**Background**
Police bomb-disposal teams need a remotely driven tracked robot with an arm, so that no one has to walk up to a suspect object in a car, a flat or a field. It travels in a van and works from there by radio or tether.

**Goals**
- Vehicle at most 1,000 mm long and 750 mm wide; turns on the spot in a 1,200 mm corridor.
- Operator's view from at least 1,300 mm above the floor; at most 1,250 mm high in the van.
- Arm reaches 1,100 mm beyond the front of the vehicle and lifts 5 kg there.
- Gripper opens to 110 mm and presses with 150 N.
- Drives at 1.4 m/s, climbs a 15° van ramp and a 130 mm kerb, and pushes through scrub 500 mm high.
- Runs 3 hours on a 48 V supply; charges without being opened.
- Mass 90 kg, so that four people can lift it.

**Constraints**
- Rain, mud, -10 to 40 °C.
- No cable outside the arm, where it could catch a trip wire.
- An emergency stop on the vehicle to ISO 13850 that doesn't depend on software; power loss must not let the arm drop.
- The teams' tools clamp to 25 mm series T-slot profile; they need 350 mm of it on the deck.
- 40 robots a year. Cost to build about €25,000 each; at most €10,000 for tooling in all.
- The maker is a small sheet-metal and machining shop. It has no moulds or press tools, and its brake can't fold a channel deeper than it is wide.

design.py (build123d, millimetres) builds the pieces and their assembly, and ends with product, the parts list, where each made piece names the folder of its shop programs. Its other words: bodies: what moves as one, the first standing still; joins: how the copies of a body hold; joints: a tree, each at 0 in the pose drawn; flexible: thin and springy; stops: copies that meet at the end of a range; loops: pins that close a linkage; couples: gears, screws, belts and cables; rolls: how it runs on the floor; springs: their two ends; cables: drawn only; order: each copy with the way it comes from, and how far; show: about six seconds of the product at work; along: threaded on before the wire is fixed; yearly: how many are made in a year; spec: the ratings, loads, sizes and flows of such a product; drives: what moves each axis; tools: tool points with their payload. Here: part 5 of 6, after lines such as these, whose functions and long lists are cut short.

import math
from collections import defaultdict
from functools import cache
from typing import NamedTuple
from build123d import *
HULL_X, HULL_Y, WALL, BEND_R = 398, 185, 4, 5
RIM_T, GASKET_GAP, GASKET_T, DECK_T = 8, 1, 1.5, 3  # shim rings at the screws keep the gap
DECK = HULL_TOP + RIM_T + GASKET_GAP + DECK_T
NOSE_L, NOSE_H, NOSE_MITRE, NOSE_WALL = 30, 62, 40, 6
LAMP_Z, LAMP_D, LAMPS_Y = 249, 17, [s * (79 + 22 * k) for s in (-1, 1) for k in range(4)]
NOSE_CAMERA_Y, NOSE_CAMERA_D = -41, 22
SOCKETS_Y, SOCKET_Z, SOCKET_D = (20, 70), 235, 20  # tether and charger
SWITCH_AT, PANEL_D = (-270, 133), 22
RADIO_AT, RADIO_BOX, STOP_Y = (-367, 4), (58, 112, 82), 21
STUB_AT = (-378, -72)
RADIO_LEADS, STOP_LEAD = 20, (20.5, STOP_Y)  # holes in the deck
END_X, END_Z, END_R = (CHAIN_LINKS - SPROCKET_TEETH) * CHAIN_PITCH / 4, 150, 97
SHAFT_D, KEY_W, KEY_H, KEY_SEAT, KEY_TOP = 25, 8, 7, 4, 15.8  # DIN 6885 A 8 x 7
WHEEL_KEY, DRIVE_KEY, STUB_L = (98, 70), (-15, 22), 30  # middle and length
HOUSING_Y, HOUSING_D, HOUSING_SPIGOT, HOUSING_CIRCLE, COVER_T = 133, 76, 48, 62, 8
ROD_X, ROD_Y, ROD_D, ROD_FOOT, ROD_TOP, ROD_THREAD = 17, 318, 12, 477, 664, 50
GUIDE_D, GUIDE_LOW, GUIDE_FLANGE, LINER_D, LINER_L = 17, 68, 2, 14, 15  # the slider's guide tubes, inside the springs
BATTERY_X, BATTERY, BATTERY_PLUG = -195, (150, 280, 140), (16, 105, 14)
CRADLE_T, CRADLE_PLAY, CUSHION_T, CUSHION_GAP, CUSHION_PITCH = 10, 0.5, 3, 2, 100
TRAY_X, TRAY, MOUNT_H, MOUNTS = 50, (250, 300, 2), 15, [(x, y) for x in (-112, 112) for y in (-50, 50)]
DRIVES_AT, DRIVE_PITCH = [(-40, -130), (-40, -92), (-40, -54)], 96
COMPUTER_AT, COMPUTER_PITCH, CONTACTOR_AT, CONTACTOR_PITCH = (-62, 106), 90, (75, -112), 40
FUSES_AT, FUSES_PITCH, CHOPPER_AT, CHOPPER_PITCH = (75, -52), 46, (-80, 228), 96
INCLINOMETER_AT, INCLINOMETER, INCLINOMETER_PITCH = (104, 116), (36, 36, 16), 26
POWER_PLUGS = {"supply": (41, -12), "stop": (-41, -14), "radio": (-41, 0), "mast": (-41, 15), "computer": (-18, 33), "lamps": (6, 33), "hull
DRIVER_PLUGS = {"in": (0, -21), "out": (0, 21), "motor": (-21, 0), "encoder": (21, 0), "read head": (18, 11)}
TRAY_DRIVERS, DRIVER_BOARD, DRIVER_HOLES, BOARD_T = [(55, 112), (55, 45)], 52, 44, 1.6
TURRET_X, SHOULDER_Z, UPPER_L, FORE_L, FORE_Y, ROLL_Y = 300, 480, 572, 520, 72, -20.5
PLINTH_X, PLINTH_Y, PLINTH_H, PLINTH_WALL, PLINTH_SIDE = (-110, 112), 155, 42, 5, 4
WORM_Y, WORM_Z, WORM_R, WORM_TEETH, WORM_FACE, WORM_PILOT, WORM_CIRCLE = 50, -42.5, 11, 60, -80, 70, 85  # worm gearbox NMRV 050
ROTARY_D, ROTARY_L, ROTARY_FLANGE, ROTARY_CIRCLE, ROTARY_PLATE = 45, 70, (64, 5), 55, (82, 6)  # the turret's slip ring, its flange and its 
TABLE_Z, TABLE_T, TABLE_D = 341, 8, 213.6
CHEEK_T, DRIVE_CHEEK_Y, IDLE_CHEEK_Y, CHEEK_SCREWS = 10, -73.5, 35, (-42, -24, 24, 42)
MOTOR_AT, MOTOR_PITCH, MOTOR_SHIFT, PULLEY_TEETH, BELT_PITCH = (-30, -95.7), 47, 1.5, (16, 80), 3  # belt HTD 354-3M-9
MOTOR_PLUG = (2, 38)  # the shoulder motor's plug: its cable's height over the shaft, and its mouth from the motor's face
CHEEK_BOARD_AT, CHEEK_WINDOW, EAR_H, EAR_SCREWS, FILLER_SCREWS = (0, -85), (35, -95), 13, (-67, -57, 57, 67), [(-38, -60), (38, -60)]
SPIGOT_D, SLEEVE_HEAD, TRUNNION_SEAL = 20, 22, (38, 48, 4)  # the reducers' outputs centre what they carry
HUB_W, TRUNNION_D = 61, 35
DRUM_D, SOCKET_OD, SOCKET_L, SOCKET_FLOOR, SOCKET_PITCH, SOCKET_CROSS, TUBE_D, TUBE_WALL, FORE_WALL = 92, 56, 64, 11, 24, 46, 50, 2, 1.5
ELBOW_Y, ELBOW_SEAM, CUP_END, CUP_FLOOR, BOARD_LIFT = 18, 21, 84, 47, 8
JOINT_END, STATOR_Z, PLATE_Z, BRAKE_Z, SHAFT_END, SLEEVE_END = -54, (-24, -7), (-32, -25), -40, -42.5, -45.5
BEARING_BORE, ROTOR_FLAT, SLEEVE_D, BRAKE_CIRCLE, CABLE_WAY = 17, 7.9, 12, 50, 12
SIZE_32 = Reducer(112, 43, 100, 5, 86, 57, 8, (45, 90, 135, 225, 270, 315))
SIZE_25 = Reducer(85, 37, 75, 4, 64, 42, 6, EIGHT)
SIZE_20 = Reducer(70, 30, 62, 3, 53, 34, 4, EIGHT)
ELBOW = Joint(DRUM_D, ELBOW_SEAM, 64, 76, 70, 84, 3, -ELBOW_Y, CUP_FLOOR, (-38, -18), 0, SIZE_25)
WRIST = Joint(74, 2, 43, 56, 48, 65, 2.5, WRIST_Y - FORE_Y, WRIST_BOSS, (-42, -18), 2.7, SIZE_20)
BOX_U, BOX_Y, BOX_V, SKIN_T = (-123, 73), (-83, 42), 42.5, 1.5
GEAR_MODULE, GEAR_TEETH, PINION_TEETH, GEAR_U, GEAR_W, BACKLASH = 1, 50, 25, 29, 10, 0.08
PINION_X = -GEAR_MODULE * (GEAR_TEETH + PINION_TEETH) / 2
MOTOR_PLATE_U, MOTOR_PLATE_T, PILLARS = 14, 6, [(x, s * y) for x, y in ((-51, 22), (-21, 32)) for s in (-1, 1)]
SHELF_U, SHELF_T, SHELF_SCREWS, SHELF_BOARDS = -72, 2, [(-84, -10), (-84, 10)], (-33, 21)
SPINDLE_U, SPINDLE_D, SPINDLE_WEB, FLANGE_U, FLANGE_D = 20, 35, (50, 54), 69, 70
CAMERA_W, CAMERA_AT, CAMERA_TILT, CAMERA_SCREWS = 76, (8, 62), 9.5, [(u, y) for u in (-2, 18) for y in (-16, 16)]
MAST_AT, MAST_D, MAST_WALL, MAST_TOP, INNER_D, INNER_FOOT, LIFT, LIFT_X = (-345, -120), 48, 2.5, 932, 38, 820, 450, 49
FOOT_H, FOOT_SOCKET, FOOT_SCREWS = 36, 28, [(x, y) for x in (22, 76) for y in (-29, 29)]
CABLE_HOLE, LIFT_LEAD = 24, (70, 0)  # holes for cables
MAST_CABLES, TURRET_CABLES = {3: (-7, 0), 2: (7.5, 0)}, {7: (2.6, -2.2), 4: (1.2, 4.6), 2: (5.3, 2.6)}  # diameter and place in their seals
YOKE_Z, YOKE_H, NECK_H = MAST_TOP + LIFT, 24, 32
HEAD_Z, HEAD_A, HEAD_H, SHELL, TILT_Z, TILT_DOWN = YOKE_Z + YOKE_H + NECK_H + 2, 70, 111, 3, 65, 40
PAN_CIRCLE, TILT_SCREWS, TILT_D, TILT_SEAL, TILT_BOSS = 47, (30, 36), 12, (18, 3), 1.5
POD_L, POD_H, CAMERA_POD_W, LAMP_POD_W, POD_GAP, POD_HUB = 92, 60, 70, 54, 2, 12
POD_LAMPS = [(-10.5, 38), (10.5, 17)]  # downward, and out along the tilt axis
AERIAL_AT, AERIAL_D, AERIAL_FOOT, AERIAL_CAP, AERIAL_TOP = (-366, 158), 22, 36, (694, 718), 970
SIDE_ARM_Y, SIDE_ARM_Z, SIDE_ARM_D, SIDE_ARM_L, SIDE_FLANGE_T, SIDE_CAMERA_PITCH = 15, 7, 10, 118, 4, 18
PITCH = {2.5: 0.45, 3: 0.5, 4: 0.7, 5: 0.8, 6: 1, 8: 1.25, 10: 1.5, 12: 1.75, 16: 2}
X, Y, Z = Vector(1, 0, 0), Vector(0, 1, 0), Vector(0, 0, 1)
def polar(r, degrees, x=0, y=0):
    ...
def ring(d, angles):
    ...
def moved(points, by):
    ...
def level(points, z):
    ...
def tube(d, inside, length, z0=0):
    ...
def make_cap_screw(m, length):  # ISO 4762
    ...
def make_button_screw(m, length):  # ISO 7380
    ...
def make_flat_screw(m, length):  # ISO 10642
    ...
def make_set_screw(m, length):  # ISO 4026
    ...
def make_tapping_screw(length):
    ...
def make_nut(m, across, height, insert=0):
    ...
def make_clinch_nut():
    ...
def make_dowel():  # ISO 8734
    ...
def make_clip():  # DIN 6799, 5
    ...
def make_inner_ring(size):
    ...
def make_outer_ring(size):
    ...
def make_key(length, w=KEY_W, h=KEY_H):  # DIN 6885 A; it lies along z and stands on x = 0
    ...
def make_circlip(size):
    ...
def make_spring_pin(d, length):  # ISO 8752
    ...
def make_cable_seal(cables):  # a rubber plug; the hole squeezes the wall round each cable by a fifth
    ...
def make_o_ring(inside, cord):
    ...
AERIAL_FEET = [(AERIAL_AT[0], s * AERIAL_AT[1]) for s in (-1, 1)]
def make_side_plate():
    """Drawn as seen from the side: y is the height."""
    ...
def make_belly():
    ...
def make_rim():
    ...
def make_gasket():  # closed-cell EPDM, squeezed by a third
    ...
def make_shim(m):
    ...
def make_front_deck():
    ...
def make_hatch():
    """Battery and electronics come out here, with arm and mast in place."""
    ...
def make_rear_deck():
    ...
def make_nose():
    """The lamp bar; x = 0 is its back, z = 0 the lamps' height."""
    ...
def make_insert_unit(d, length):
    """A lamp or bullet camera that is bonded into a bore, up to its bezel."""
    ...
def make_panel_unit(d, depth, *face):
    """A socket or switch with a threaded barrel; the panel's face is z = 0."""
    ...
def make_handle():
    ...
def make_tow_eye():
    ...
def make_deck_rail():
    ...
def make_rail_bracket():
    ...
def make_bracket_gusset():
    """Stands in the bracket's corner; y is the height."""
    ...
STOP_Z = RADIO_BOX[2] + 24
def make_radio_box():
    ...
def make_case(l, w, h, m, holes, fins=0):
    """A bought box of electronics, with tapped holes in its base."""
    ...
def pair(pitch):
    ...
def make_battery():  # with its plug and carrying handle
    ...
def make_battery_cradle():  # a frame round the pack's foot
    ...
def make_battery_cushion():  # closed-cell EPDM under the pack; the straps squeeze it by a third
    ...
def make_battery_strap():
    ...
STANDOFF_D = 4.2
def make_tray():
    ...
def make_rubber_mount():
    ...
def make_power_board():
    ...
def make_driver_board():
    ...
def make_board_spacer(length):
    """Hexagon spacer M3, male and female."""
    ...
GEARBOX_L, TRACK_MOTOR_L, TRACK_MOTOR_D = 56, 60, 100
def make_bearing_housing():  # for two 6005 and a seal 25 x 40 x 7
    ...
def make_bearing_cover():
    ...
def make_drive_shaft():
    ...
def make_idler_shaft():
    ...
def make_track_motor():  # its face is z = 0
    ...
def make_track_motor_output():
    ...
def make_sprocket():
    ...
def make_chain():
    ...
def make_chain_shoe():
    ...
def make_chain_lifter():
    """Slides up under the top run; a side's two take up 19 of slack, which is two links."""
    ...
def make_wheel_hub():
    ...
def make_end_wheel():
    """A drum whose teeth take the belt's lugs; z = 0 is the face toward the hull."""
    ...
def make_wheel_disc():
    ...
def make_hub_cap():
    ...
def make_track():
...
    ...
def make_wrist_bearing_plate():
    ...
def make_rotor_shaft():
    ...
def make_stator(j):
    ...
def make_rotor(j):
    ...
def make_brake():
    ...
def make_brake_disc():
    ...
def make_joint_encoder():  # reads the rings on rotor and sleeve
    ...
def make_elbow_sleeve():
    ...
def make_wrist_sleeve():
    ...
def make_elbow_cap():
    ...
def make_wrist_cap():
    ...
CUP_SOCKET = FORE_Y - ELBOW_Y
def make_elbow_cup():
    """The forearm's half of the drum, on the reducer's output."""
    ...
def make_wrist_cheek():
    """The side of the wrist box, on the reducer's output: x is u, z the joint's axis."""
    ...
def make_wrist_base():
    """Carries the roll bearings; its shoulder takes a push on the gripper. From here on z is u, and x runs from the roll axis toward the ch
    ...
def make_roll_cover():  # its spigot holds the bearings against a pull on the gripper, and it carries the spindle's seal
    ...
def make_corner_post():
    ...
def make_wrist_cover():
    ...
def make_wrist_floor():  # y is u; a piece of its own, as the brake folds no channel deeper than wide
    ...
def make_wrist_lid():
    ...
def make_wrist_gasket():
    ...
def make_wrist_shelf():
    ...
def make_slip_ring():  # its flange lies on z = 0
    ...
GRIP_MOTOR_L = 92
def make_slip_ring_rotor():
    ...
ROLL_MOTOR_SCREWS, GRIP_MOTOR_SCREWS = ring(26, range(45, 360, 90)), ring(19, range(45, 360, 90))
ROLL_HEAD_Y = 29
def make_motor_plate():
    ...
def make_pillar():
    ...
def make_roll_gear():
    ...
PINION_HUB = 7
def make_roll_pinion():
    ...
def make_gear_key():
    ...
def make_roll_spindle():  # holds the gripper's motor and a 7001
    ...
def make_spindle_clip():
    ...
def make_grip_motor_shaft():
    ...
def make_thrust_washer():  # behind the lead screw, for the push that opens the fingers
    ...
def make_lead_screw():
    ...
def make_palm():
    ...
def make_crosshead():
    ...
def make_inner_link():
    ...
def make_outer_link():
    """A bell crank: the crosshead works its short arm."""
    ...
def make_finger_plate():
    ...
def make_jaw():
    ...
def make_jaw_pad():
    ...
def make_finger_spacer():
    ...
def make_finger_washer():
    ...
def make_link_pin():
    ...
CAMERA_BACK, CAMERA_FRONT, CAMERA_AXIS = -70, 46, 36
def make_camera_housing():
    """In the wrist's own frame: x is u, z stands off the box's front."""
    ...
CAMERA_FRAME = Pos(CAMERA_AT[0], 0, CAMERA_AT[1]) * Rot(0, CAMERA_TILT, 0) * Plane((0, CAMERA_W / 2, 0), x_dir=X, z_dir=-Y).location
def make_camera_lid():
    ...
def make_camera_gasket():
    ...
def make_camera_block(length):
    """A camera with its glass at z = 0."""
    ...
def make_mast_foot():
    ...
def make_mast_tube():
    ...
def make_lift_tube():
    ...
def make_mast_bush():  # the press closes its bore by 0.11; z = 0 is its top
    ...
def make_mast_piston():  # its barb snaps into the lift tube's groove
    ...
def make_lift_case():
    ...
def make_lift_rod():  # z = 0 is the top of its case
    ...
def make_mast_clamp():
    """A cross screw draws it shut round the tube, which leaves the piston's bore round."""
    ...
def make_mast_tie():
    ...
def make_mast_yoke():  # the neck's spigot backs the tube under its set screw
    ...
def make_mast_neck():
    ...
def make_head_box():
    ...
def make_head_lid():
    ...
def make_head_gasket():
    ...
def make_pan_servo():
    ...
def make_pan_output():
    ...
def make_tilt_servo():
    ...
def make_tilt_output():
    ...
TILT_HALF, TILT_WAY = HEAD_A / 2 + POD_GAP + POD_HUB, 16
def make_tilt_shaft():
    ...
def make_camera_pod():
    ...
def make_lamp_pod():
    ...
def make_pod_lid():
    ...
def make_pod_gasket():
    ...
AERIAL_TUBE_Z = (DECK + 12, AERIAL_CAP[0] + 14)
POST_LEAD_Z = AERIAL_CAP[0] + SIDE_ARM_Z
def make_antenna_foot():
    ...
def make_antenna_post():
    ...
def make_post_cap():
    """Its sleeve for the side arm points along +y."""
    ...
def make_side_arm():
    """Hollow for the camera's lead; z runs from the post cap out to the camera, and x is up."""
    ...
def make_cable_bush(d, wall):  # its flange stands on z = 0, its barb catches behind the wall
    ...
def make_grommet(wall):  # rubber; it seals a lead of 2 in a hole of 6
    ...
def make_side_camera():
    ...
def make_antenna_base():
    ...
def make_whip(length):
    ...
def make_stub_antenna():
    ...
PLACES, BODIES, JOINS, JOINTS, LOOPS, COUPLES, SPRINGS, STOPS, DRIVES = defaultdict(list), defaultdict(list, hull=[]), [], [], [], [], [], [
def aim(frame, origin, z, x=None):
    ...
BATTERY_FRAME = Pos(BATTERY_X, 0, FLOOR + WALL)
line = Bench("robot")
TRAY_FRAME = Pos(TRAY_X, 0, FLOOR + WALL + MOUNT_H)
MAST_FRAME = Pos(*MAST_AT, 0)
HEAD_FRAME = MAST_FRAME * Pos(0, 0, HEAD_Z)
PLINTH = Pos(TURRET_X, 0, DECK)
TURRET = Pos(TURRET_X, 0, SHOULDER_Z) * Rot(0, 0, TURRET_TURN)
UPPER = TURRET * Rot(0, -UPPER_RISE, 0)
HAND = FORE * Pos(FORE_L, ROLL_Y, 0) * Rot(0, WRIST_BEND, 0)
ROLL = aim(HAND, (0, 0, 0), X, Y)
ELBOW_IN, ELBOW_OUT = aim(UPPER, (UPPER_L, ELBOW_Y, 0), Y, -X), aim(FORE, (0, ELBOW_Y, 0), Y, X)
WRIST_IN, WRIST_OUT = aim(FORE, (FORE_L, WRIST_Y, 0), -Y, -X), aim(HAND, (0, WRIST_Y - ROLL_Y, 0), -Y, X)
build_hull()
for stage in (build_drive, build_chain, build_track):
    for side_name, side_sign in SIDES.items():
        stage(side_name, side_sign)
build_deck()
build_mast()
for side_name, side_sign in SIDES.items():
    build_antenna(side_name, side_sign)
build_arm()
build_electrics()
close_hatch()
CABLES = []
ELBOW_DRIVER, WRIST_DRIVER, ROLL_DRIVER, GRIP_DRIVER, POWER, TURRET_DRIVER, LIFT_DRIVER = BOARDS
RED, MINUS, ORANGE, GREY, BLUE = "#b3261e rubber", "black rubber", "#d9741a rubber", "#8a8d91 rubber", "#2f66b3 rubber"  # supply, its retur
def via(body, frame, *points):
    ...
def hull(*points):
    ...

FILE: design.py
def cable(d, finish, way):
    """Runs through the corners of a way, each rounded to four diameters or as far as its legs allow."""
    way = [w for k, w in enumerate(way) if k == 0 or (w[1] - way[k - 1][1]).length > 0.01]
    legs = [b[1] - a[1] for a, b in zip(way, way[1:])]
    ways = [leg.normalized() for leg in legs]
    turns = [0, *[math.tan(math.acos(max(-1, min(1, a.dot(b)))) / 2) for a, b in zip(ways, ways[1:])], 0]
    room = [leg.length / max(turns[k] + turns[k + 1], 1e-6) for k, leg in enumerate(legs)]
    through = [(*way[0], ways[0])]
    for k, (body, p) in enumerate(way[1:-1]):
        back = min(4 * d, room[k], room[k + 1]) * turns[k + 1]
        through += [(body, p - ways[k] * back, ways[k]), (body, p + ways[k + 1] * back, ways[k + 1])]
    through.append((*way[-1], ways[-1]))
    through = [t for k, t in enumerate(through) if k == 0 or (t[1] - through[k - 1][1]).length > 0.3]
    CABLES.append({"d": d, "finish": finish, "through": [[body, [round(v, 2) for v in p], [round(v, 4) for v in w]] for body, p, w in through]})


def lane(a, b, z, y=None):
    """From the end of way a to the end of way b: to height z, across to y, along the hull, and in."""
    p, q = a[-1][1], b[-1][1]
    return a + hull((p.X, p.Y, z), *([] if y is None else [(p.X, y, z), (q.X, y, z)]), (q.X, q.Y, z)) + b[::-1]


def plug(board, name, rise=0, body="hull", shift=0):
    x, y = {**POWER_PLUGS, **DRIVER_PLUGS}[name]
    return via(body, board, (x, y + shift, 0), (x, y + shift, rise))


def on_tray(at, x, y, height):
    return via("hull", TRAY_FRAME, (at[0] + x, at[1] + y, TRAY[2] + height))


def servo_drive(k, x, y=0):
    return on_tray(DRIVES_AT[k], x, y, 75)


def computer(x, y):
    return on_tray(COMPUTER_AT, x, y, 45)


def contactor(x, y):
    return on_tray(CONTACTOR_AT, x, y, 55)


def fuses(x, y):
    return on_tray(FUSES_AT, x, y, 35)


def battery(x, y):
    return via("hull", BATTERY_FRAME, (BATTERY_PLUG[0] + x, BATTERY_PLUG[1] + y, CUSHION_GAP + BATTERY[2] + BATTERY_PLUG[2] / 2 + 1))


def radio(x, y):
    return hull((RADIO_AT[0] + x, RADIO_AT[1] + y, DECK))


def socket_lead(k):
    return hull((20 - HULL_X, SOCKETS_Y[k], SOCKET_Z), (70 - HULL_X, SOCKETS_Y[k], SOCKET_Z))


def nose_lead(y, length):
    return hull((HULL_X + NOSE_L - length, y, LAMP_Z), (HULL_X - 30, y, LAMP_Z))


def through_turret(d):
    """From its seal in the turntable down the hollow shaft to the slip ring's rotor; all three turn together."""
    return via("turret", TURRET, *[(*TURRET_CABLES[d], z - SHOULDER_Z) for z in (TABLE_Z, DECK + ROTARY_Z + ROTARY_STUB)])


def under_turret(degrees, z):
    """Out of the side of the slip ring's case."""
    return hull(*[(*polar(r, degrees, TURRET_X), z) for r in (ROTARY_D / 2, 70)])


ROW = {"brake": -4.5, "bus": -1.3, "video": 1.9, "encoder": 4.1, "motor": 0}  # side by side in the arm
PLUG_H = 24.5  # a lead turns this high above its board, clear of the mated plug


def into_joint(kind, j, frame, base, body):
    """From the tube's socket to stator, brake or encoder, or under the cap and through the sleeve."""
    x, z = j.d / 2 - 3, j.socket_z
    if kind == "motor":
        points = [(x + 35, z + 3.5), (x + 10, z + 3.5), (j.stator / 2, STATOR_Z[1] - 10)]
    elif kind in ("brake", "encoder"):
        end = BRAKE_Z + (3 if kind == "brake" else -1)
        points = [(x + 35, z), (x, z), (x, end), (27.5, end)] if j is ELBOW else [(x + 35, z), (x + 7, z), (27.5, end)]
    else:
        points = [(x + 35, z), (x, z), (x, -35), (x - 16, JOINT_END + 2.3)] if j is ELBOW else [(x + 35, z), (x + 5, z), (x - 4.5, -44.2), (x - 20, JOINT_END + 2.3)]
        points += [(-1.7, JOINT_END + 2.3), (-1.7, -30)]
    return via(base, frame, *[(a, ROW[kind], b) for a, b in points]) + via(body, frame, (-1, ROW[kind], j.sleeve_to - 20)) * (kind in ("bus", "video"))


def upper_arm(kind, out):
    """From outside the idle cheek, through the hollow trunnion and the tube, into the elbow."""
    a, v = 3.5 * (kind == "motor"), ROW[kind]
    return via("turret", UPPER, (a, out, v), (a, IDLE_CHEEK_Y + 17, v)) + via("shoulder", UPPER, (a, a, v), (DRUM_D, a, v)) + into_joint(kind, ELBOW, ELBOW_IN, "shoulder", "elbow")


def forearm(kind):
    """From the elbow cup into the wrist."""
    a = 3.5 * (kind == "motor")
    return via("elbow", ELBOW_OUT, (DRUM_D, ROW[kind], CUP_SOCKET + 2 - a)) + into_joint(kind, WRIST, WRIST_IN, "elbow", "wrist")


def over(a, b):
    """From one raised plug to another."""
    return a + b[::-1]

def wire_arm():
    """All beyond the slip ring. The leads through elbow and wrist are rated for torsion and lie free in sleeves and tubes, so that a joint's turn spreads over half a metre."""
    cheek_board, cup_board, under_board = IDLE_CHEEK_Y + CHEEK_T + BOARD_LIFT + BOARD_T, CUP_FLOOR + BOARD_LIFT + BOARD_T, CUP_FLOOR + 5.5
    lid = SHELF_U - 18 - BOARD_T - PLUG_H
    for kind, name, d, finish, rise, shift, x in (("bus", "out", 4, RED, 30, 0, 30), ("motor", "motor", 3, ORANGE, 36, 3, 34.5), ("brake", "motor", 2, GREY, PLUG_H, -4, 29), ("encoder", "encoder", 2, GREY, 12, 3, 34)):
        start = plug(ELBOW_DRIVER, name, rise, "turret", shift)
        tail = via("elbow", ELBOW_OUT, (2.4, 0, CUP_FLOOR - 8), (2.4, 0, under_board), (-23.7, 0, under_board), (-35.9, 0, under_board), (-35.9, 0, cup_board + PLUG_H)) + plug(WRIST_DRIVER, "in", PLUG_H, "elbow")[::-1]
        cable(d, finish, start + upper_arm(kind, cheek_board + rise) + tail * (kind == "bus"))
        rise = min(rise, PLUG_H)
        start = plug(WRIST_DRIVER, name, rise, "elbow", shift) + via("elbow", ELBOW_OUT, *[(x, ROW[kind], z) for z in (cup_board + rise, CUP_SOCKET + 2 - 3.5 * (kind == "motor"))])
        tail = via("wrist", ROLL, (15, 0, 0), (19, -35, -40), (19, -35, lid - 4)) + plug(GRIP_DRIVER, "in", PLUG_H + 4, "wrist")[::-1]
        cable(d, finish, start + forearm(kind) + tail * (kind == "bus"))
    head = via("turret", TURRET, (11, IDLE_CHEEK_Y + CHEEK_T + 3, CHEEK_HEAD_Y), (32, IDLE_CHEEK_Y + CHEEK_T + 3, CHEEK_HEAD_Y), (32, IDLE_CHEEK_Y + CHEEK_T + 18, CHEEK_HEAD_Y - 20),
               (32, cheek_board + 8.4, CHEEK_BOARD_AT[1] - DRIVER_PLUGS["read head"][1]))
    cable(2, GREY, over(head, plug(ELBOW_DRIVER, "read head", 8.4, "turret")))
    cable(4, RED, over(plug(GRIP_DRIVER, "out", PLUG_H, "wrist"), plug(ROLL_DRIVER, "in", PLUG_H, "wrist")))
    cable(3, ORANGE, plug(ROLL_DRIVER, "motor", PLUG_H, "wrist") + via("wrist", ROLL, (PINION_X, 35, lid), (PINION_X, 35, -55), (PINION_X, 15, -55)))
    cable(2, GREY, plug(ROLL_DRIVER, "encoder", 12.4, "wrist", 3) + via("wrist", ROLL, (-22, -35, -104), (-22, -35, -62), (PINION_X + 6, -13.7, -62)))
    cable(2, GREY, plug(ROLL_DRIVER, "read head", 12.4, "wrist") + via("wrist", ROLL, (-12, 35, -104), (-12, 35, -40), (20, ROLL_HEAD_Y, -10), (20, ROLL_HEAD_Y, 23), (11, ROLL_HEAD_Y, 23)))
    cable(3, ORANGE, plug(GRIP_DRIVER, "motor", PLUG_H, "wrist") + via("wrist", ROLL, (9, 35, lid), (9, 35, SHELF_U - 12.5), (0, 0, SHELF_U - 12.5), (0, 0, SHELF_U - 3)))
    cable(2, GREY, plug(GRIP_DRIVER, "encoder", 12.4, "wrist") + via("wrist", ROLL, (24, 33, -104), (24, 33, SHELF_U - 11), (6, -2, SHELF_U - 11), (6, -2, SHELF_U - 3)))
    back = SPINDLE_WEB[0] - GRIP_MOTOR_L
    cable(1, ORANGE, via("wrist roll", ROLL, (4, 0, back - 4), (9, 0, back - 4), (9, 0, back)))  # from the slip ring's rotor
    back = CAMERA_FRONT - SHELL - 50
    camera = via("wrist", HAND * CAMERA_FRAME, *level([(back, CAMERA_AXIS), (back - 9, CAMERA_AXIS), (back - 9, 11), (-1.8, 11)], CAMERA_W / 2)) + via("wrist", ROLL, (0, 28, CAMERA_AT[0]), (22, 16, 2), (22, 0, 2))
    window = lambda y, v, d: via("turret", TURRET, *[(CHEEK_WINDOW[0], k, CHEEK_WINDOW[1] + v) for k in (y, 15)], (*TURRET_CABLES[d], v - 105))
    cup = via("elbow", ELBOW_OUT, (DRUM_D / 2, ROW["video"] + 1, under_board), (0, ROW["video"] + 1, under_board))
    cable(2, BLUE, camera + forearm("video")[::-1] + cup + upper_arm("video", 85)[::-1] + window(85, -4, 2) + through_turret(2))
    cable(4, RED, plug(ELBOW_DRIVER, "in", PLUG_H, "turret") + window(cheek_board + PLUG_H, 2, 4) + through_turret(4))
    (x, y), z = TURRET_CABLES[7], MOTOR_AT[1] + MOTOR_PLUG[0]
    cable(7, ORANGE, via("turret", TURRET, (x, DRIVE_CHEEK_Y + MOTOR_PLUG[1], z), (x, y, z)) + through_turret(7))


def wire_head():
    """Returns the ways of the head's bus and video cable; in the mast they are coiled."""
    top, shaft = SHELL + 34, aim(HEAD_FRAME, (0, 0, TILT_Z), Y, X) * Rot(0, 0, TILT_DOWN)
    foot = lambda d: via("hull", MAST_FRAME, *level([MAST_CABLES[d]], DECK + FOOT_H), *level([MAST_CABLES[d]], DECK))
    down = lambda x, d: via("pan", HEAD_FRAME, (x, 0, top - 2)) + via("mast lift", MAST_FRAME, (x, 0, YOKE_Z - 20), (x, 0, INNER_FOOT + 10)) + foot(d)
    cable(3, RED, via("pan", HEAD_FRAME, (16, 12, top), (16, 12, top + 14), (16, -4, top + 14)))
    back, ((y0, z0), (y1, z1)) = POD_L / 2 - 18, moved(POD_LAMPS, (0, HEAD_A / 2 + POD_GAP))
    cable(2, RED, via("pan", HEAD_FRAME, (-15, 17, top), (-15, 17, top + 8)) + via("tilt", shaft, (1.1, 12, TILT_WAY - 1), (1.1, 0, TILT_WAY - 1), (1.1, 0, z0), (back - 12, y0, z0), (back, y0, z0)))
    for k, finish in ((1.5, RED), (-1.5, MINUS)):
        cable(1.5, finish, via("tilt", shaft, (back, y0 + 3 + k, z0 - 4 + k), (back - 9, y0 + 3 + k, z0 - 4 + k), (back - 9, y1 + k, z1 + k), (back, y1 + k, z1 + k)))
    camera = via("tilt", shaft, (-1.1, 0, 41 - HEAD_A / 2 - POD_GAP - CAMERA_POD_W), (-1.1, 0, TILT_WAY + 1), (-1.1, 15, TILT_WAY + 1))
    return via("pan", HEAD_FRAME, (-21, 0, top), (-21, 0, top + 10), (-1.2, 0, top + 10)) + down(-1.2, 3), camera + via("pan", HEAD_FRAME, (1.5, 0, top + 9)) + down(1.5, 2)


def side_camera(s):
    x, y = AERIAL_AT[0], s * AERIAL_AT[1]
    return hull((x, y + s * (SIDE_ARM_Y + SIDE_ARM_L), POST_LEAD_Z), (x, y - s * 1.5, POST_LEAD_Z), (x, y - s * 1.5, DECK))


def antenna(s):
    return hull((AERIAL_AT[0] - 2.3, s * (AERIAL_AT[1] + 1), AERIAL_TUBE_Z[1]))


def wire_hull():
    """The harness runs along the side plates, so that the battery lifts out past it."""
    head_bus, head_video = wire_head()
    switch = lambda x: hull((SWITCH_AT[0] + x, SWITCH_AT[1] + 9, DECK - 29), (SWITCH_AT[0] + x, 168 - x, DECK - 29))
    lift = lambda x, y: via("hull", MAST_FRAME, (LIFT_LEAD[0] + x, y, DECK + FOOT_H))
    motor = lambda s: hull((-END_X, s * (HOUSING_Y - GEARBOX_L - 30), END_Z + TRACK_MOTOR_D / 2 + 6))
    turret_motor = lambda back: via("hull", PLINTH, (WORM_FACE - back, WORM_Y, WORM_Z - 21))
    stop = via("hull", Pos(*RADIO_AT, DECK), (PANEL_D / 2, STOP_Y, STOP_Z - 26), (STOP_LEAD[0], STOP_Y, STOP_Z - 26))
    read_head = via("hull", PLINTH, (TURRET_HEAD_X + 5, 0, PLINTH_H + 5), (TURRET_LEAD_X - 7.6, 0, PLINTH_H + 7.6), (TURRET_LEAD_X, 0, PLINTH_H + 7.6),
                    (TURRET_LEAD_X, 0, 11), (66, 40, 11))
    chopper = hull((WALL + 20 - HULL_X, *CHOPPER_AT), (-300, *CHOPPER_AT))
    cable(6, RED, over(battery(0, 18) + battery(0, 56), switch(6)))
    for x, finish in ((-16, RED), (0, MINUS), (16, RED)):  # from both sides of the contactor and its minus stud to the fuse block
        cable(6, finish, on_tray(CONTACTOR_AT, x, 20, 20) + on_tray(FUSES_AT, x, -20, 20))
    for d, finish, a, b, *height_and_lane in (
        (11, ORANGE, servo_drive(0, -50, 9), motor(-1), 248, -121),
        (11, ORANGE, servo_drive(1, -50, 9), motor(1), 268, -169),
        (7, ORANGE, servo_drive(2, 52, 9) + hull((62, -45, 212), (185, -20, 212), (185, -20, 156)), under_turret(190, 156), 156),
        (6, RED, switch(-6), contactor(-16, -10), 220, 174),
        (6, RED, battery(13, 8) + battery(110, 8), fuses(-22, 12), 168, 20),
        (6, MINUS, battery(13, -8) + battery(110, -8), contactor(-16, 11), 188, -28),
        (6, RED, contactor(16, -10), servo_drive(0, 52, -8), 204),
        (6, RED, servo_drive(0, -52, -8), servo_drive(1, -52, -8), 236),
        (6, RED, servo_drive(1, 52, -8), servo_drive(2, 52, -8), 204),
        (6, MINUS, contactor(16, 11), servo_drive(0, 42, -7), 222),
        (6, MINUS, servo_drive(0, -36, -7), servo_drive(1, -36, -7), 204),
        (6, MINUS, servo_drive(1, 42, -7), servo_drive(2, 42, -7), 204),
        (7, RED, fuses(-22, -10), plug(POWER, "supply"), 180, 0),
        (7, RED, chopper, fuses(22, -10), 228, -166),
        (5, RED, socket_lead(1), fuses(22, 12), 272, 166),
        (2, GREY, contactor(0, 12), plug(POWER, "supply", shift=6), 172, -28),
        (3, GREY, computer(51, -30), servo_drive(2, 20, 14), 195),
        (3, GREY, servo_drive(2, 8, 14), servo_drive(1, 8, 14), 195),
        (3, GREY, servo_drive(1, 20, 14), servo_drive(0, 20, 14), 195),
        (3, GREY, plug(POWER, "drives"), servo_drive(2, -18, 14), 195),
        (3, GREY, servo_drive(2, -6, 14), servo_drive(1, -6, 14), 195),
        (3, GREY, servo_drive(1, -18, 14), servo_drive(0, -18, 14), 195),
        (3, GREY, plug(POWER, "stop"), stop, 216, 163),
        (3, GREY, on_tray(INCLINOMETER_AT, 0, 10, INCLINOMETER[2]), computer(51, 26), 168),
        (5, RED, plug(POWER, "computer"), computer(-51, -30), 176),
        (3, RED, plug(POWER, "radio"), radio(5, 0), 200, 163),
        (3, RED, plug(POWER, "lamps"), nose_lead(LAMPS_Y[-1], 18), 160, 68),
        (3, RED, plug(POWER, "mast"), head_bus, 196, 163),
        (4, RED, plug(POWER, "arm"), under_turret(175, 137), 137),
        (4, RED, plug(POWER, "hull"), plug(LIFT_DRIVER, "in"), 133),
        (4, RED, plug(LIFT_DRIVER, "out"), plug(TURRET_DRIVER, "in"), 133),
        (4, ORANGE, plug(TURRET_DRIVER, "motor"), turret_motor(70), 134),
        (2, GREY, plug(TURRET_DRIVER, "encoder"), turret_motor(122), 138),
        (2, GREY, plug(TURRET_DRIVER, "read head"), read_head, 143, 68),
        (4, ORANGE, plug(LIFT_DRIVER, "motor"), lift(0, -2), 252, -163),
        (3, GREY, plug(LIFT_DRIVER, "encoder"), lift(0, 2.5), 188, -163),
        (4, BLUE, computer(-51, -18), radio(1, 5), 196, -163),
        (4, BLUE, computer(-51, -6), socket_lead(0), 260, -163),
        (2, BLUE, computer(-51, 6), head_video, 212, 163),
        (2, BLUE, computer(-51, 18), side_camera(-1), 184, 163),
        (2, BLUE, computer(-51, 30), side_camera(1), 272, 175),
        (2, BLUE, computer(51, -10), under_turret(90, 168), 168, 82),
        (2, BLUE, computer(51, 10), nose_lead(NOSE_CAMERA_Y, 24), 199, 60),
        (2.5, BLUE, radio(-5, 3), antenna(1), 268),
        (2.5, BLUE, radio(1, -5), antenna(-1), 268),
        (2.5, BLUE, radio(-5, -3), hull((*STUB_AT, DECK - 12)), 270),
    ):
        cable(d, finish, lane(a, b, *height_and_lane))
    lamps, back = sorted(LAMPS_Y), HULL_X + NOSE_L - 18
    for a, b in zip(lamps, lamps[1:]):
        for z, finish in ((LAMP_Z + 4, RED), (LAMP_Z - 4, MINUS)):
            cable(1.5, finish, hull((back, a + 4, z), (back - 9, a + 4, z), (back - 9, b - 4, z), (back, b - 4, z)))


wire_arm()
wire_hull()


def copies(name, piece):
    return [place * piece for place in PLACES[name]]


BLACK, ANODISED, PLASTIC, RUBBER, DARK = "#16181c paint", "#16181c anodised aluminium", "#1b1d21 plastic", "black rubber", "blackened steel"
BRIGHT, STEEL, STAINLESS = "aluminium", "steel", "stainless steel"


def thread(d, start, end, male=False, pitch=None):
    return {"male": male, "d": d, "pitch": pitch or PITCH[d], "from": start, "to": end}


def holes(d, at, z0, z1, pitch=None):
    return [thread(d, (x, y, z0), (x, y, z1), False, pitch) for x, y in at]


def output_holes(size):
    return holes(size.out_screw, ring(size.out_circle, size.out_places), size.length, size.length - 12)


def made(name, material, finish, **words):
    return {"folder": name.lower().replace(" ", "_"), "material": material, "finish": finish, **words}


def bought(name, finish=None, material=None, grams=None, threads=None):
    return {key: value for key, value in dict(bought=name, finish=finish, material=material, grams=grams, threads=threads).items() if value}


if __name__ == "__main__":
    assembly = Compound(children=[
        *copies("Belly", make_belly()),  # Belly
        *copies("Battery cradle", make_battery_cradle()),  # Battery cradle
        *copies("Side plate", make_side_plate()),  # Side plate
        *copies("Rim", make_rim()),  # Rim
        *copies("Tow eye", make_tow_eye()),  # Tow eye
        *copies("Nose", make_nose()),  # Nose
        *copies("Battery cushion", make_battery_cushion()),  # Battery cushion
        *copies("Bearing housing", make_bearing_housing()),  # Bearing housing
        *copies("Drive shaft", make_drive_shaft()),  # Drive shaft
        *copies("Idler shaft", make_idler_shaft()),  # Idler shaft
        *copies("Bearing cover", make_bearing_cover()),  # Bearing cover
        *copies("Chain shoe", make_chain_shoe()),  # Chain shoe
        *copies("Chain lifter", make_chain_lifter()),  # Chain lifter
        *copies("Frame plate", make_frame_plate()),  # Frame plate
        *copies("Frame spacer", make_frame_spacer()),  # Frame spacer
        *copies("Roller bar", make_roller_bar()),  # Roller bar
        *copies("Guide strip", make_guide_strip()),  # Guide strip
        *copies("Post", make_post()),  # Post
        *copies("Guide rod", make_guide_rod()),  # Guide rod
        *copies("Spring seat", make_spring_seat()),  # Spring seat
        *copies("Top spring", make_top_spring()),  # Top spring
        *copies("Slider", make_slider()),  # Slider
        *copies("Guide tube", make_guide_tube()),  # Guide tube
        *copies("Top bar", make_top_bar()),  # Top bar
        *copies("Top wheel", make_top_wheel()),  # Top wheel
        *copies("Top hub", make_top_hub()),  # Top hub
        *copies("Top spacer", make_top_spacer()),  # Top spacer
        *copies("Top axle", make_top_axle()),  # Top axle
        *copies("Top washer", make_top_washer()),  # Top washer
        *copies("Spacer sleeve", make_spacer_sleeve()),  # Spacer sleeve
        *copies("Rocker", make_rocker()),  # Rocker
        *copies("Pivot bush", make_pivot_bush()),  # Pivot bush
        *copies("Road axle", make_road_axle()),  # Road axle
        *copies("Road wheel", make_road_wheel()),  # Road wheel
        *copies("Frame rail", make_frame_rail()),  # Frame rail
        *copies("Rail sleeve", make_rail_sleeve()),  # Rail sleeve
        *copies("Wheel hub", make_wheel_hub()),  # Wheel hub
        *copies("End wheel", make_end_wheel()),  # End wheel
        *copies("Wheel disc", make_wheel_disc()),  # Wheel disc
        *copies("Hub cap", make_hub_cap()),  # Hub cap
        *copies("Gasket", make_gasket()),  # Gasket
        *copies("Front deck", make_front_deck()),  # Front deck
        *copies("Handle", make_handle()),  # Handle
        *copies("Rear deck", make_rear_deck()),  # Rear deck
        *copies("Radio box", make_radio_box()),  # Radio box
        *copies("Antenna foot", make_antenna_foot()),  # Antenna foot
        *copies("Antenna post", make_antenna_post()),  # Antenna post
        *copies("Post cap", make_post_cap()),  # Post cap
        *copies("Side arm", make_side_arm()),  # Side arm
        *copies("Mast foot", make_mast_foot()),  # Mast foot
        *copies("Mast tube", make_mast_tube()),  # Mast tube
        *copies("Mast clamp", make_mast_clamp()),  # Mast clamp
        *copies("Lift tube", make_lift_tube()),  # Lift tube
        *copies("Mast piston", make_mast_piston()),  # Mast piston
        *copies("Mast bush", make_mast_bush()),  # Mast bush
        *copies("Mast yoke", make_mast_yoke()),  # Mast yoke
        *copies("Mast neck", make_mast_neck()),  # Mast neck
        *copies("Head box", make_head_box()),  # Head box
        *copies("Tilt shaft", make_tilt_shaft()),  # Tilt shaft
        *copies("Head lid", make_head_lid()),  # Head lid
        *copies("Head gasket", make_head_gasket()),  # Head gasket
        *copies("Camera pod", make_camera_pod()),  # Camera pod
        *copies("Pod lid", make_pod_lid()),  # Pod lid
        *copies("Pod gasket", make_pod_gasket()),  # Pod gasket
        *copies("Lamp pod", make_lamp_pod()),  # Lamp pod
        *copies("Plinth", make_plinth()),  # Plinth
        *copies("Drive cheek", make_drive_cheek()),  # Drive cheek
        *copies("Input collar", make_input_collar()),  # Input collar
        *copies("Shoulder hub", make_shoulder_hub()),  # Shoulder hub
        *copies("Idle cheek", make_idle_cheek()),  # Idle cheek
        *copies("Slot filler", make_slot_filler()),  # Slot filler
        *copies("Driver board", make_driver_board()),  # Driver board
        *copies("Turntable", make_turntable()),  # Turntable
        *copies("Turret shaft", make_turret_shaft()),  # Turret shaft
        *copies("Slip ring plate", make_slip_ring_plate()),  # Slip ring plate
        *copies("Turret cover", make_turret_cover()),  # Turret cover
        *copies("Shoulder socket", make_shoulder_socket()),  # Shoulder socket
        *copies("Elbow housing", make_elbow_housing()),  # Elbow housing
        *copies("Rotor shaft", make_rotor_shaft()),  # Rotor shaft
        *copies("Elbow bearing plate", make_elbow_bearing_plate()),  # Elbow bearing plate
        *copies("Elbow cup", make_elbow_cup()),  # Elbow cup
        *copies("Elbow sleeve", make_elbow_sleeve()),  # Elbow sleeve
        *copies("Elbow cap", make_elbow_cap()),  # Elbow cap
        *copies("Tube socket", make_tube_socket()),  # Tube socket
        *copies("Upper arm tube", make_upper_arm_tube()),  # Upper arm tube
        *copies("Forearm tube", make_forearm_tube()),  # Forearm tube
        *copies("Forearm collar", make_forearm_collar()),  # Forearm collar
        *copies("Wrist housing", make_wrist_housing()),  # Wrist housing
        *copies("Wrist bearing plate", make_wrist_bearing_plate()),  # Wrist bearing plate
        *copies("Wrist cheek", make_wrist_cheek()),  # Wrist cheek
        *copies("Wrist sleeve", make_wrist_sleeve()),  # Wrist sleeve
        *copies("Wrist cap", make_wrist_cap()),  # Wrist cap
        *copies("Wrist base", make_wrist_base()),  # Wrist base
        *copies("Roll cover", make_roll_cover()),  # Roll cover
        *copies("Palm", make_palm()),  # Palm
        *copies("Crosshead", make_crosshead()),  # Crosshead
        *copies("Lead screw", make_lead_screw()),  # Lead screw
        *copies("Roll spindle", make_roll_spindle()),  # Roll spindle
        *copies("Thrust washer", make_thrust_washer()),  # Thrust washer
        *copies("Jaw", make_jaw()),  # Jaw
        *copies("Finger plate", make_finger_plate()),  # Finger plate
        *copies("Finger spacer", make_finger_spacer()),  # Finger spacer
        *copies("Jaw pad", make_jaw_pad()),  # Jaw pad
        *copies("Outer link", make_outer_link()),  # Outer link
        *copies("Inner link", make_inner_link()),  # Inner link
        *copies("Finger washer", make_finger_washer()),  # Finger washer
        *copies("Link pin", make_link_pin()),  # Link pin
        *copies("Roll gear", make_roll_gear()),  # Roll gear
        *copies("Pillar", make_pillar()),  # Pillar
        *copies("Motor plate", make_motor_plate()),  # Motor plate
        *copies("Roll pinion", make_roll_pinion()),  # Roll pinion
        *copies("Wrist shelf", make_wrist_shelf()),  # Wrist shelf
        *copies("Camera housing", make_camera_housing()),  # Camera housing
        *copies("Camera lid", make_camera_lid()),  # Camera lid
        *copies("Camera gasket", make_camera_gasket()),  # Camera gasket
        *copies("Wrist cover", make_wrist_cover()),  # Wrist cover
        *copies("Corner post", make_corner_post()),  # Corner post
        *copies("Wrist floor", make_wrist_floor()),  # Wrist floor
        *copies("Wrist gasket", make_wrist_gasket()),  # Wrist gasket
        *copies("Wrist lid", make_wrist_lid()),  # Wrist lid
        *copies("Wrist socket", make_wrist_socket()),  # Wrist socket
        *copies("Rod block", make_rod_block()),  # Rod block
        *copies("Guard rod", make_guard_rod()),  # Guard rod
        *copies("Tray", make_tray()),  # Tray
        *copies("Power board", make_power_board()),  # Power board
        *copies("Battery strap", make_battery_strap()),  # Battery strap
        *copies("Hatch", make_hatch()),  # Hatch
        *copies("Deck rail", make_deck_rail()),  # Deck rail
        *copies("Rail bracket", make_rail_bracket()),  # Rail bracket
        *copies("Bracket gusset", make_bracket_gusset()),  # Bracket gusset
        *copies("Thin nut M8", make_nut(8, 13, 4)),  # Thin nut M8
        *copies("Lock nut M8", make_nut(8, 13, 6.8, 2.4)),  # Lock nut M8
        *copies("Head lamp", make_insert_unit(LAMP_D, 18)),  # Head lamp
        *copies("Drive camera", make_insert_unit(NOSE_CAMERA_D, 24)),  # Drive camera
        *copies("Cable bush 12", make_cable_bush(12, WALL)),  # Cable bush 12
        *copies("Tether socket", make_panel_unit(SOCKET_D, 20, (13, 0), (13, 3), (11, 3), (11, 16), (0, 16))),  # Tether socket
        *copies("Panel nut M20", make_nut(SOCKET_D, 24, 4)),  # Panel nut M20
        *copies("Charging socket", make_panel_unit(SOCKET_D, 20, (13, 0), (13, 3), (11, 3), (11, 16), (0, 16))),  # Charging socket
        *copies("Brake chopper", make_case(120, 50, 20, 4, pair(CHOPPER_PITCH))),  # Brake chopper
        *copies("Shaft seal", tube(40, SHAFT_D, 7)),  # Shaft seal
        *copies("Bearing 6005 inner", make_inner_ring("6005")),  # Bearing 6005 inner
        *copies("Bearing 6005 outer", make_outer_ring("6005")),  # Bearing 6005 outer
        *copies("Key 8x7x22", make_key(DRIVE_KEY[1])),  # Key 8x7x22
        *copies("Track motor", make_track_motor()),  # Track motor
        *copies("Track motor output", make_track_motor_output()),  # Track motor output
        *copies("Key 8x7x70", make_key(WHEEL_KEY[1])),  # Key 8x7x70
        *copies("Sprocket", make_sprocket()),  # Sprocket
        *copies("Chain", make_chain()),  # Chain
        *copies("Lock nut M5", make_nut(5, 8, 4.7, 1.5)),  # Lock nut M5
        *copies("Clinch nut M5", make_clinch_nut()),  # Clinch nut M5
        *copies("Roller stud", make_roller_stud()),  # Roller stud
        *copies("Roller", make_roller()),  # Roller
        *copies("Lock nut M6", make_nut(6, 10, 5.2, 1.8)),  # Lock nut M6
        *copies("Nut M12", make_nut(12, 18, 10.8)),  # Nut M12
        *copies("Guide liner", tube(LINER_D, ROD_D + 0.05, LINER_L)),  # Guide liner
        *copies("Bearing 6004 inner", make_inner_ring("6004")),  # Bearing 6004 inner
        *copies("Bearing 6004 outer", make_outer_ring("6004")),  # Bearing 6004 outer
        *copies("Circlip 42", make_circlip(42)),  # Circlip 42
        *copies("Bearing 6201 inner", make_inner_ring("6201")),  # Bearing 6201 inner
        *copies("Bearing 6201 outer", make_outer_ring("6201")),  # Bearing 6201 outer
        *copies("Circlip 32", make_circlip(32)),  # Circlip 32
        *copies("Strut barrel", make_strut_body()),  # Strut barrel
        *copies("Strut rod", make_strut_rod()),  # Strut rod
        *copies("Strut spring", make_strut_spring()),  # Strut spring
        *copies("Washer M5", tube(10, 5.3, 1)),  # Washer M5
        *copies("Washer M8", tube(16, 8.4, 1.6)),  # Washer M8
        *copies("Washer M10", tube(20, 10.5, 2)),  # Washer M10
        *copies("Track", make_track()),  # Track
        *copies("Shim 3", make_shim(3)),  # Shim 3
        *copies("Shim 5", make_shim(5)),  # Shim 5
        *copies("Shim 6", make_shim(6)),  # Shim 6
        *copies("Shim 10", make_shim(10)),  # Shim 10
        *copies("Shim 16", make_shim(16)),  # Shim 16
        *copies("Cable bush 7", make_cable_bush(7, DECK_T)),  # Cable bush 7
        *copies("Deck bush 12", make_cable_bush(12, DECK_T)),  # Deck bush 12
        *copies("Main switch", make_panel_unit(PANEL_D, 34, (15, 0), (15, 4), (9, 6), (9, 12), (0, 12))),  # Main switch

        *copies("Panel nut M22", make_nut(PANEL_D, 27, 4)),  # Panel nut M22
        *copies("Radio", make_case(80, 30, 60, 4, pair(60), 3)),  # Radio
        *copies("Stop button", make_panel_unit(PANEL_D, 34, (14, 0), (14, 6), (8, 6), (8, 12), (17, 12), (17, 18), (10, 23), (0, 24))),  # Stop button
        *copies("Tapping screw", make_tapping_screw(9.5)),  # Tapping screw
        *copies("Stub antenna", make_stub_antenna()),  # Stub antenna
        *copies("Antenna base", make_antenna_base()),  # Antenna base
        *copies("Antenna whip", make_whip(AERIAL_TOP - AERIAL_CAP[1] - 26)),  # Antenna whip
        *copies("Side camera", make_side_camera()),  # Side camera
        *copies("Mast seal", make_cable_seal(MAST_CABLES)),  # Mast seal
        *copies("Mast tie", make_mast_tie()),  # Mast tie
        *copies("Lift actuator", make_lift_case()),  # Lift actuator
        *copies("Lift rod", make_lift_rod()),  # Lift rod
        *copies("Pan servo", make_pan_servo()),  # Pan servo
        *copies("Pan output", make_pan_output()),  # Pan output
        *copies("Tilt servo", make_tilt_servo()),  # Tilt servo
        *copies("Tilt output", make_tilt_output()),  # Tilt output
        *copies("Tilt seal", tube(TILT_SEAL[0], TILT_D, TILT_SEAL[1])),  # Tilt seal
        *copies("Zoom camera", make_camera_block(50)),  # Zoom camera
        *copies("Turret motor", make_turret_motor()),  # Turret motor
        *copies("Turret motor shaft", make_motor_shaft(8, 20)),  # Turret motor shaft
        *copies("Bearing 7001 inner", make_inner_ring("7001")),  # Bearing 7001 inner
        *copies("Bearing 7001 outer", make_outer_ring("7001")),  # Bearing 7001 outer
        *copies("Worm", make_worm()),  # Worm
        *copies("Worm case", make_worm_case()),  # Worm case
        *copies("Roller ring outer", make_roller_ring_outer()),  # Roller ring outer
        *copies("Roller ring inner", make_roller_ring_inner()),  # Roller ring inner
        *copies("Read head", make_read_head()),  # Read head
        *copies("Plinth grommet", make_grommet(PLINTH_WALL)),  # Plinth grommet
        *copies("Bearing 3001 inner", make_inner_ring("3001")),  # Bearing 3001 inner
        *copies("Bearing 3001 outer", make_outer_ring("3001")),  # Bearing 3001 outer
        *copies("Reducer 32 housing", make_reducer_housing(SIZE_32)),  # Reducer 32 housing
        *copies("Reducer 32 flexspline", make_flexspline(SIZE_32)),  # Reducer 32 flexspline
        *copies("Reducer 32 wave generator", make_shoulder_input()),  # Reducer 32 wave generator
        *copies("Shoulder motor", make_shoulder_motor()),  # Shoulder motor
        *copies("Shoulder motor shaft", make_pinned_shaft(PULLEY_W - PULLEY_Z, PULLEY_PIN)),  # Shoulder motor shaft
        *copies("Motor pulley", make_motor_pulley()),  # Motor pulley
        *copies("Input pulley", make_input_pulley()),  # Input pulley
        *copies("Shoulder belt", make_shoulder_belt()),  # Shoulder belt
        *copies("Bearing 6807 inner", make_inner_ring("6807")),  # Bearing 6807 inner
        *copies("Bearing 6807 outer", make_outer_ring("6807")),  # Bearing 6807 outer
        *copies("Trunnion seal", tube(TRUNNION_SEAL[1], TRUNNION_SEAL[0], TRUNNION_SEAL[2])),  # Trunnion seal
        *copies("Filler screw", make_tapping_screw(19)),  # Filler screw
        *copies("Code ring 46", tube(SHOULDER_CODE_D, TRUNNION_D + 0.04, 3)),  # Code ring 46
        *copies("Board spacer M3x8", make_board_spacer(8)),  # Board spacer M3x8
        *copies("Turret seal", make_cable_seal(TURRET_CABLES)),  # Turret seal
        *copies("Code ring 142", tube(TURRET_CODE_D, TURRET_CODE_D - 12, 6)),  # Code ring 142
        *copies("Worm wheel", make_worm_wheel()),  # Worm wheel
        *copies("Turret slip ring", make_turret_slip_ring()),  # Turret slip ring
        *copies("Turret slip ring rotor", make_turret_slip_ring_rotor()),  # Turret slip ring rotor
        *copies("Spring pin 8x20", make_spring_pin(8, 20)),  # Spring pin 8x20
        *copies("Bearing 6803 inner", make_inner_ring("6803")),  # Bearing 6803 inner
        *copies("Bearing 6803 outer", make_outer_ring("6803")),  # Bearing 6803 outer
        *copies("Elbow stator", make_stator(ELBOW)),  # Elbow stator
        *copies("Elbow rotor", make_rotor(ELBOW)),  # Elbow rotor
        *copies("Brake", make_brake()),  # Brake
        *copies("Brake disc", make_brake_disc()),  # Brake disc
        *copies("Joint encoder", make_joint_encoder()),  # Joint encoder
        *copies("Rotor code ring", tube(27, BEARING_BORE + 0.04, 2.2)),  # Rotor code ring
        *copies("Reducer 25 housing", make_reducer_housing(SIZE_25)),  # Reducer 25 housing
        *copies("Reducer 25 flexspline", make_flexspline(SIZE_25)),  # Reducer 25 flexspline
        *copies("Reducer 25 wave generator", make_wave_generator(SIZE_25)),  # Reducer 25 wave generator
        *copies("Output code ring", tube(27, SLEEVE_D + 0.04, 2.2)),  # Output code ring
        *copies("Elbow O-ring", make_o_ring(ELBOW.room - 2.4, O_RING)),  # Elbow O-ring
        *copies("Wrist stator", make_stator(WRIST)),  # Wrist stator
        *copies("Wrist rotor", make_rotor(WRIST)),  # Wrist rotor
        *copies("Reducer 20 housing", make_reducer_housing(SIZE_20)),  # Reducer 20 housing
        *copies("Reducer 20 flexspline", make_flexspline(SIZE_20)),  # Reducer 20 flexspline
        *copies("Reducer 20 wave generator", make_wave_generator(SIZE_20)),  # Reducer 20 wave generator
        *copies("Wrist O-ring", make_o_ring(WRIST.room - 2.4, O_RING)),  # Wrist O-ring
        *copies("Bearing 6807 pair inner", make_inner_ring("6807 pair")),  # Bearing 6807 pair inner
        *copies("Bearing 6807 pair outer", make_outer_ring("6807 pair")),  # Bearing 6807 pair outer
        *copies("Grip motor", make_gearmotor(26, GRIP_MOTOR_L, 6, 2.5, GRIP_MOTOR_SCREWS)),  # Grip motor
        *copies("Grip motor shaft", make_grip_motor_shaft()),  # Grip motor shaft
        *copies("Dowel 5x10", make_dowel()),  # Dowel 5x10
        *copies("Jaw screw", make_tapping_screw(13)),  # Jaw screw
        *copies("E-clip", make_clip()),  # E-clip
        *copies("Key 4x4x10", make_gear_key()),  # Key 4x4x10
        *copies("Circlip 35", make_spindle_clip()),  # Circlip 35
        *copies("Roll motor", make_gearmotor(32, 94, 8, 3, ROLL_MOTOR_SCREWS)),  # Roll motor
        *copies("Roll motor shaft", make_pinned_shaft(GEAR_U + GEAR_W - MOTOR_PLATE_U, GEAR_U - PINION_HUB / 2 - MOTOR_PLATE_U)),  # Roll motor shaft
        *copies("Spring pin 3x16", make_spring_pin(3, 16)),  # Spring pin 3x16
        *copies("Standoff M3x18", tube(STANDOFF_D, 3, 18)),  # Standoff M3x18
        *copies("Slip ring", make_slip_ring()),  # Slip ring
        *copies("Slip ring rotor", make_slip_ring_rotor()),  # Slip ring rotor
        *copies("Wrist camera", make_camera_block(50)),  # Wrist camera
        *copies("Cover bush 6", make_grommet(SKIN_T)),  # Cover bush 6
        *copies("Standoff M3x10", tube(STANDOFF_D, 3, 10)),  # Standoff M3x10
        *copies("Rubber mount", make_rubber_mount()),  # Rubber mount
        *copies("Servo drive", make_case(112, 34, 75, 4, pair(DRIVE_PITCH), 4)),  # Servo drive
        *copies("Computer", make_case(110, 80, 45, 4, pair(COMPUTER_PITCH), 9)),  # Computer
        *copies("Contactor", make_case(54, 40, 55, 4, pair(CONTACTOR_PITCH))),  # Contactor
        *copies("Fuse block", make_case(60, 40, 35, 4, pair(FUSES_PITCH))),  # Fuse block
        *copies("Inclinometer", make_case(*INCLINOMETER, 4, pair(INCLINOMETER_PITCH))),  # Inclinometer
        *copies("Battery", make_battery()),  # Battery
        *copies("Bright screw M4x16", make_button_screw(4, 16)),  # Bright screw M4x16
        *copies("Bright screw M8x35", make_button_screw(8, 35)),  # Bright screw M8x35
        *copies("Bright cap screw M6x20", make_cap_screw(6, 20)),  # Bright cap screw M6x20
        *copies("Button screw M2.5x8", make_button_screw(2.5, 8)),  # Button screw M2.5x8
        *copies("Button screw M3x4", make_button_screw(3, 4)),  # Button screw M3x4
        *copies("Button screw M3x8", make_button_screw(3, 8)),  # Button screw M3x8
        *copies("Button screw M3x14", make_button_screw(3, 14)),  # Button screw M3x14
        *copies("Button screw M4x6", make_button_screw(4, 6)),  # Button screw M4x6
        *copies("Button screw M4x10", make_button_screw(4, 10)),  # Button screw M4x10
        *copies("Button screw M4x16", make_button_screw(4, 16)),  # Button screw M4x16
        *copies("Button screw M4x30", make_button_screw(4, 30)),  # Button screw M4x30
        *copies("Button screw M5x8", make_button_screw(5, 8)),  # Button screw M5x8
        *copies("Button screw M5x10", make_button_screw(5, 10)),  # Button screw M5x10
        *copies("Button screw M5x12", make_button_screw(5, 12)),  # Button screw M5x12
        *copies("Button screw M5x16", make_button_screw(5, 16)),  # Button screw M5x16
        *copies("Button screw M5x20", make_button_screw(5, 20)),  # Button screw M5x20
        *copies("Button screw M5x35", make_button_screw(5, 35)),  # Button screw M5x35
        *copies("Button screw M5x60", make_button_screw(5, 60)),  # Button screw M5x60
        *copies("Button screw M6x16", make_button_screw(6, 16)),  # Button screw M6x16
        *copies("Button screw M6x20", make_button_screw(6, 20)),  # Button screw M6x20
        *copies("Button screw M8x16", make_button_screw(8, 16)),  # Button screw M8x16
        *copies("Button screw M8x20", make_button_screw(8, 20)),  # Button screw M8x20
        *copies("Button screw M8x25", make_button_screw(8, 25)),  # Button screw M8x25
        *copies("Button screw M8x50", make_button_screw(8, 50)),  # Button screw M8x50
        *copies("Button screw M10x20", make_button_screw(10, 20)),  # Button screw M10x20
        *copies("Cap screw M2.5x10", make_cap_screw(2.5, 10)),  # Cap screw M2.5x10
        *copies("Cap screw M2.5x12", make_cap_screw(2.5, 12)),  # Cap screw M2.5x12
        *copies("Cap screw M2.5x16", make_cap_screw(2.5, 16)),  # Cap screw M2.5x16
        *copies("Cap screw M3x6", make_cap_screw(3, 6)),  # Cap screw M3x6
        *copies("Cap screw M3x8", make_cap_screw(3, 8)),  # Cap screw M3x8
        *copies("Cap screw M3x12", make_cap_screw(3, 12)),  # Cap screw M3x12
        *copies("Cap screw M3x20", make_cap_screw(3, 20)),  # Cap screw M3x20
        *copies("Cap screw M3x30", make_cap_screw(3, 30)),  # Cap screw M3x30
        *copies("Cap screw M4x10", make_cap_screw(4, 10)),  # Cap screw M4x10
        *copies("Cap screw M4x12", make_cap_screw(4, 12)),  # Cap screw M4x12
        *copies("Cap screw M4x16", make_cap_screw(4, 16)),  # Cap screw M4x16
        *copies("Cap screw M4x35", make_cap_screw(4, 35)),  # Cap screw M4x35
        *copies("Cap screw M4x45", make_cap_screw(4, 45)),  # Cap screw M4x45
        *copies("Cap screw M5x12", make_cap_screw(5, 12)),  # Cap screw M5x12
        *copies("Cap screw M5x20", make_cap_screw(5, 20)),  # Cap screw M5x20
        *copies("Cap screw M5x30", make_cap_screw(5, 30)),  # Cap screw M5x30
        *copies("Cap screw M5x40", make_cap_screw(5, 40)),  # Cap screw M5x40
        *copies("Cap screw M6x12", make_cap_screw(6, 12)),  # Cap screw M6x12
        *copies("Cap screw M6x20", make_cap_screw(6, 20)),  # Cap screw M6x20
        *copies("Cap screw M6x50", make_cap_screw(6, 50)),  # Cap screw M6x50
        *copies("Cap screw M8x25", make_cap_screw(8, 25)),  # Cap screw M8x25
        *copies("Cap screw M10x35", make_cap_screw(10, 35)),  # Cap screw M10x35
        *copies("Flat screw M3x12", make_flat_screw(3, 12)),  # Flat screw M3x12
        *copies("Flat screw M5x20", make_flat_screw(5, 20)),  # Flat screw M5x20
        *copies("Set screw M4x4", make_set_screw(4, 4)),  # Set screw M4x4
        *copies("Set screw M5x8", make_set_screw(5, 8)),  # Set screw M5x8
        *copies("Set screw M5x12", make_set_screw(5, 12)),  # Set screw M5x12
        *copies("Set screw M6x12", make_set_screw(6, 12)),  # Set screw M6x12
    ])

product = {
    "name": "Tracked EOD robot with arm",
    "yearly": 40,
    "pieces": {
        "Belly": made("Belly", "aluminium 5052-H32", BLACK),
        "Battery cradle": made("Battery cradle", "aluminium 5052-H32", BLACK),
        "Side plate": made("Side plate", "aluminium 5052-H32", BLACK),
        "Rim": made("Rim", "aluminium 5052-H32", BLACK, threads=holes(16, AERIAL_FEET, 0, RIM_T)),
        "Tow eye": made("Tow eye", "stainless steel 304", STAINLESS),
        "Nose": made("Nose", "aluminium 6061-T6", BLACK),
        "Battery cushion": made("Battery cushion", "foam", RUBBER),
        "Bearing housing": made("Bearing housing", "aluminium 6061-T6", BRIGHT),
        "Drive shaft": made("Drive shaft", "alloy steel 42CrMo4", "blackened steel"),
        "Idler shaft": made("Idler shaft", "alloy steel 42CrMo4", "blackened steel"),
        "Bearing cover": made("Bearing cover", "aluminium 6061-T6", BRIGHT),
        "Chain shoe": made("Chain shoe", "acetal (POM)", PLASTIC),
        "Chain lifter": made("Chain lifter", "acetal (POM)", PLASTIC),
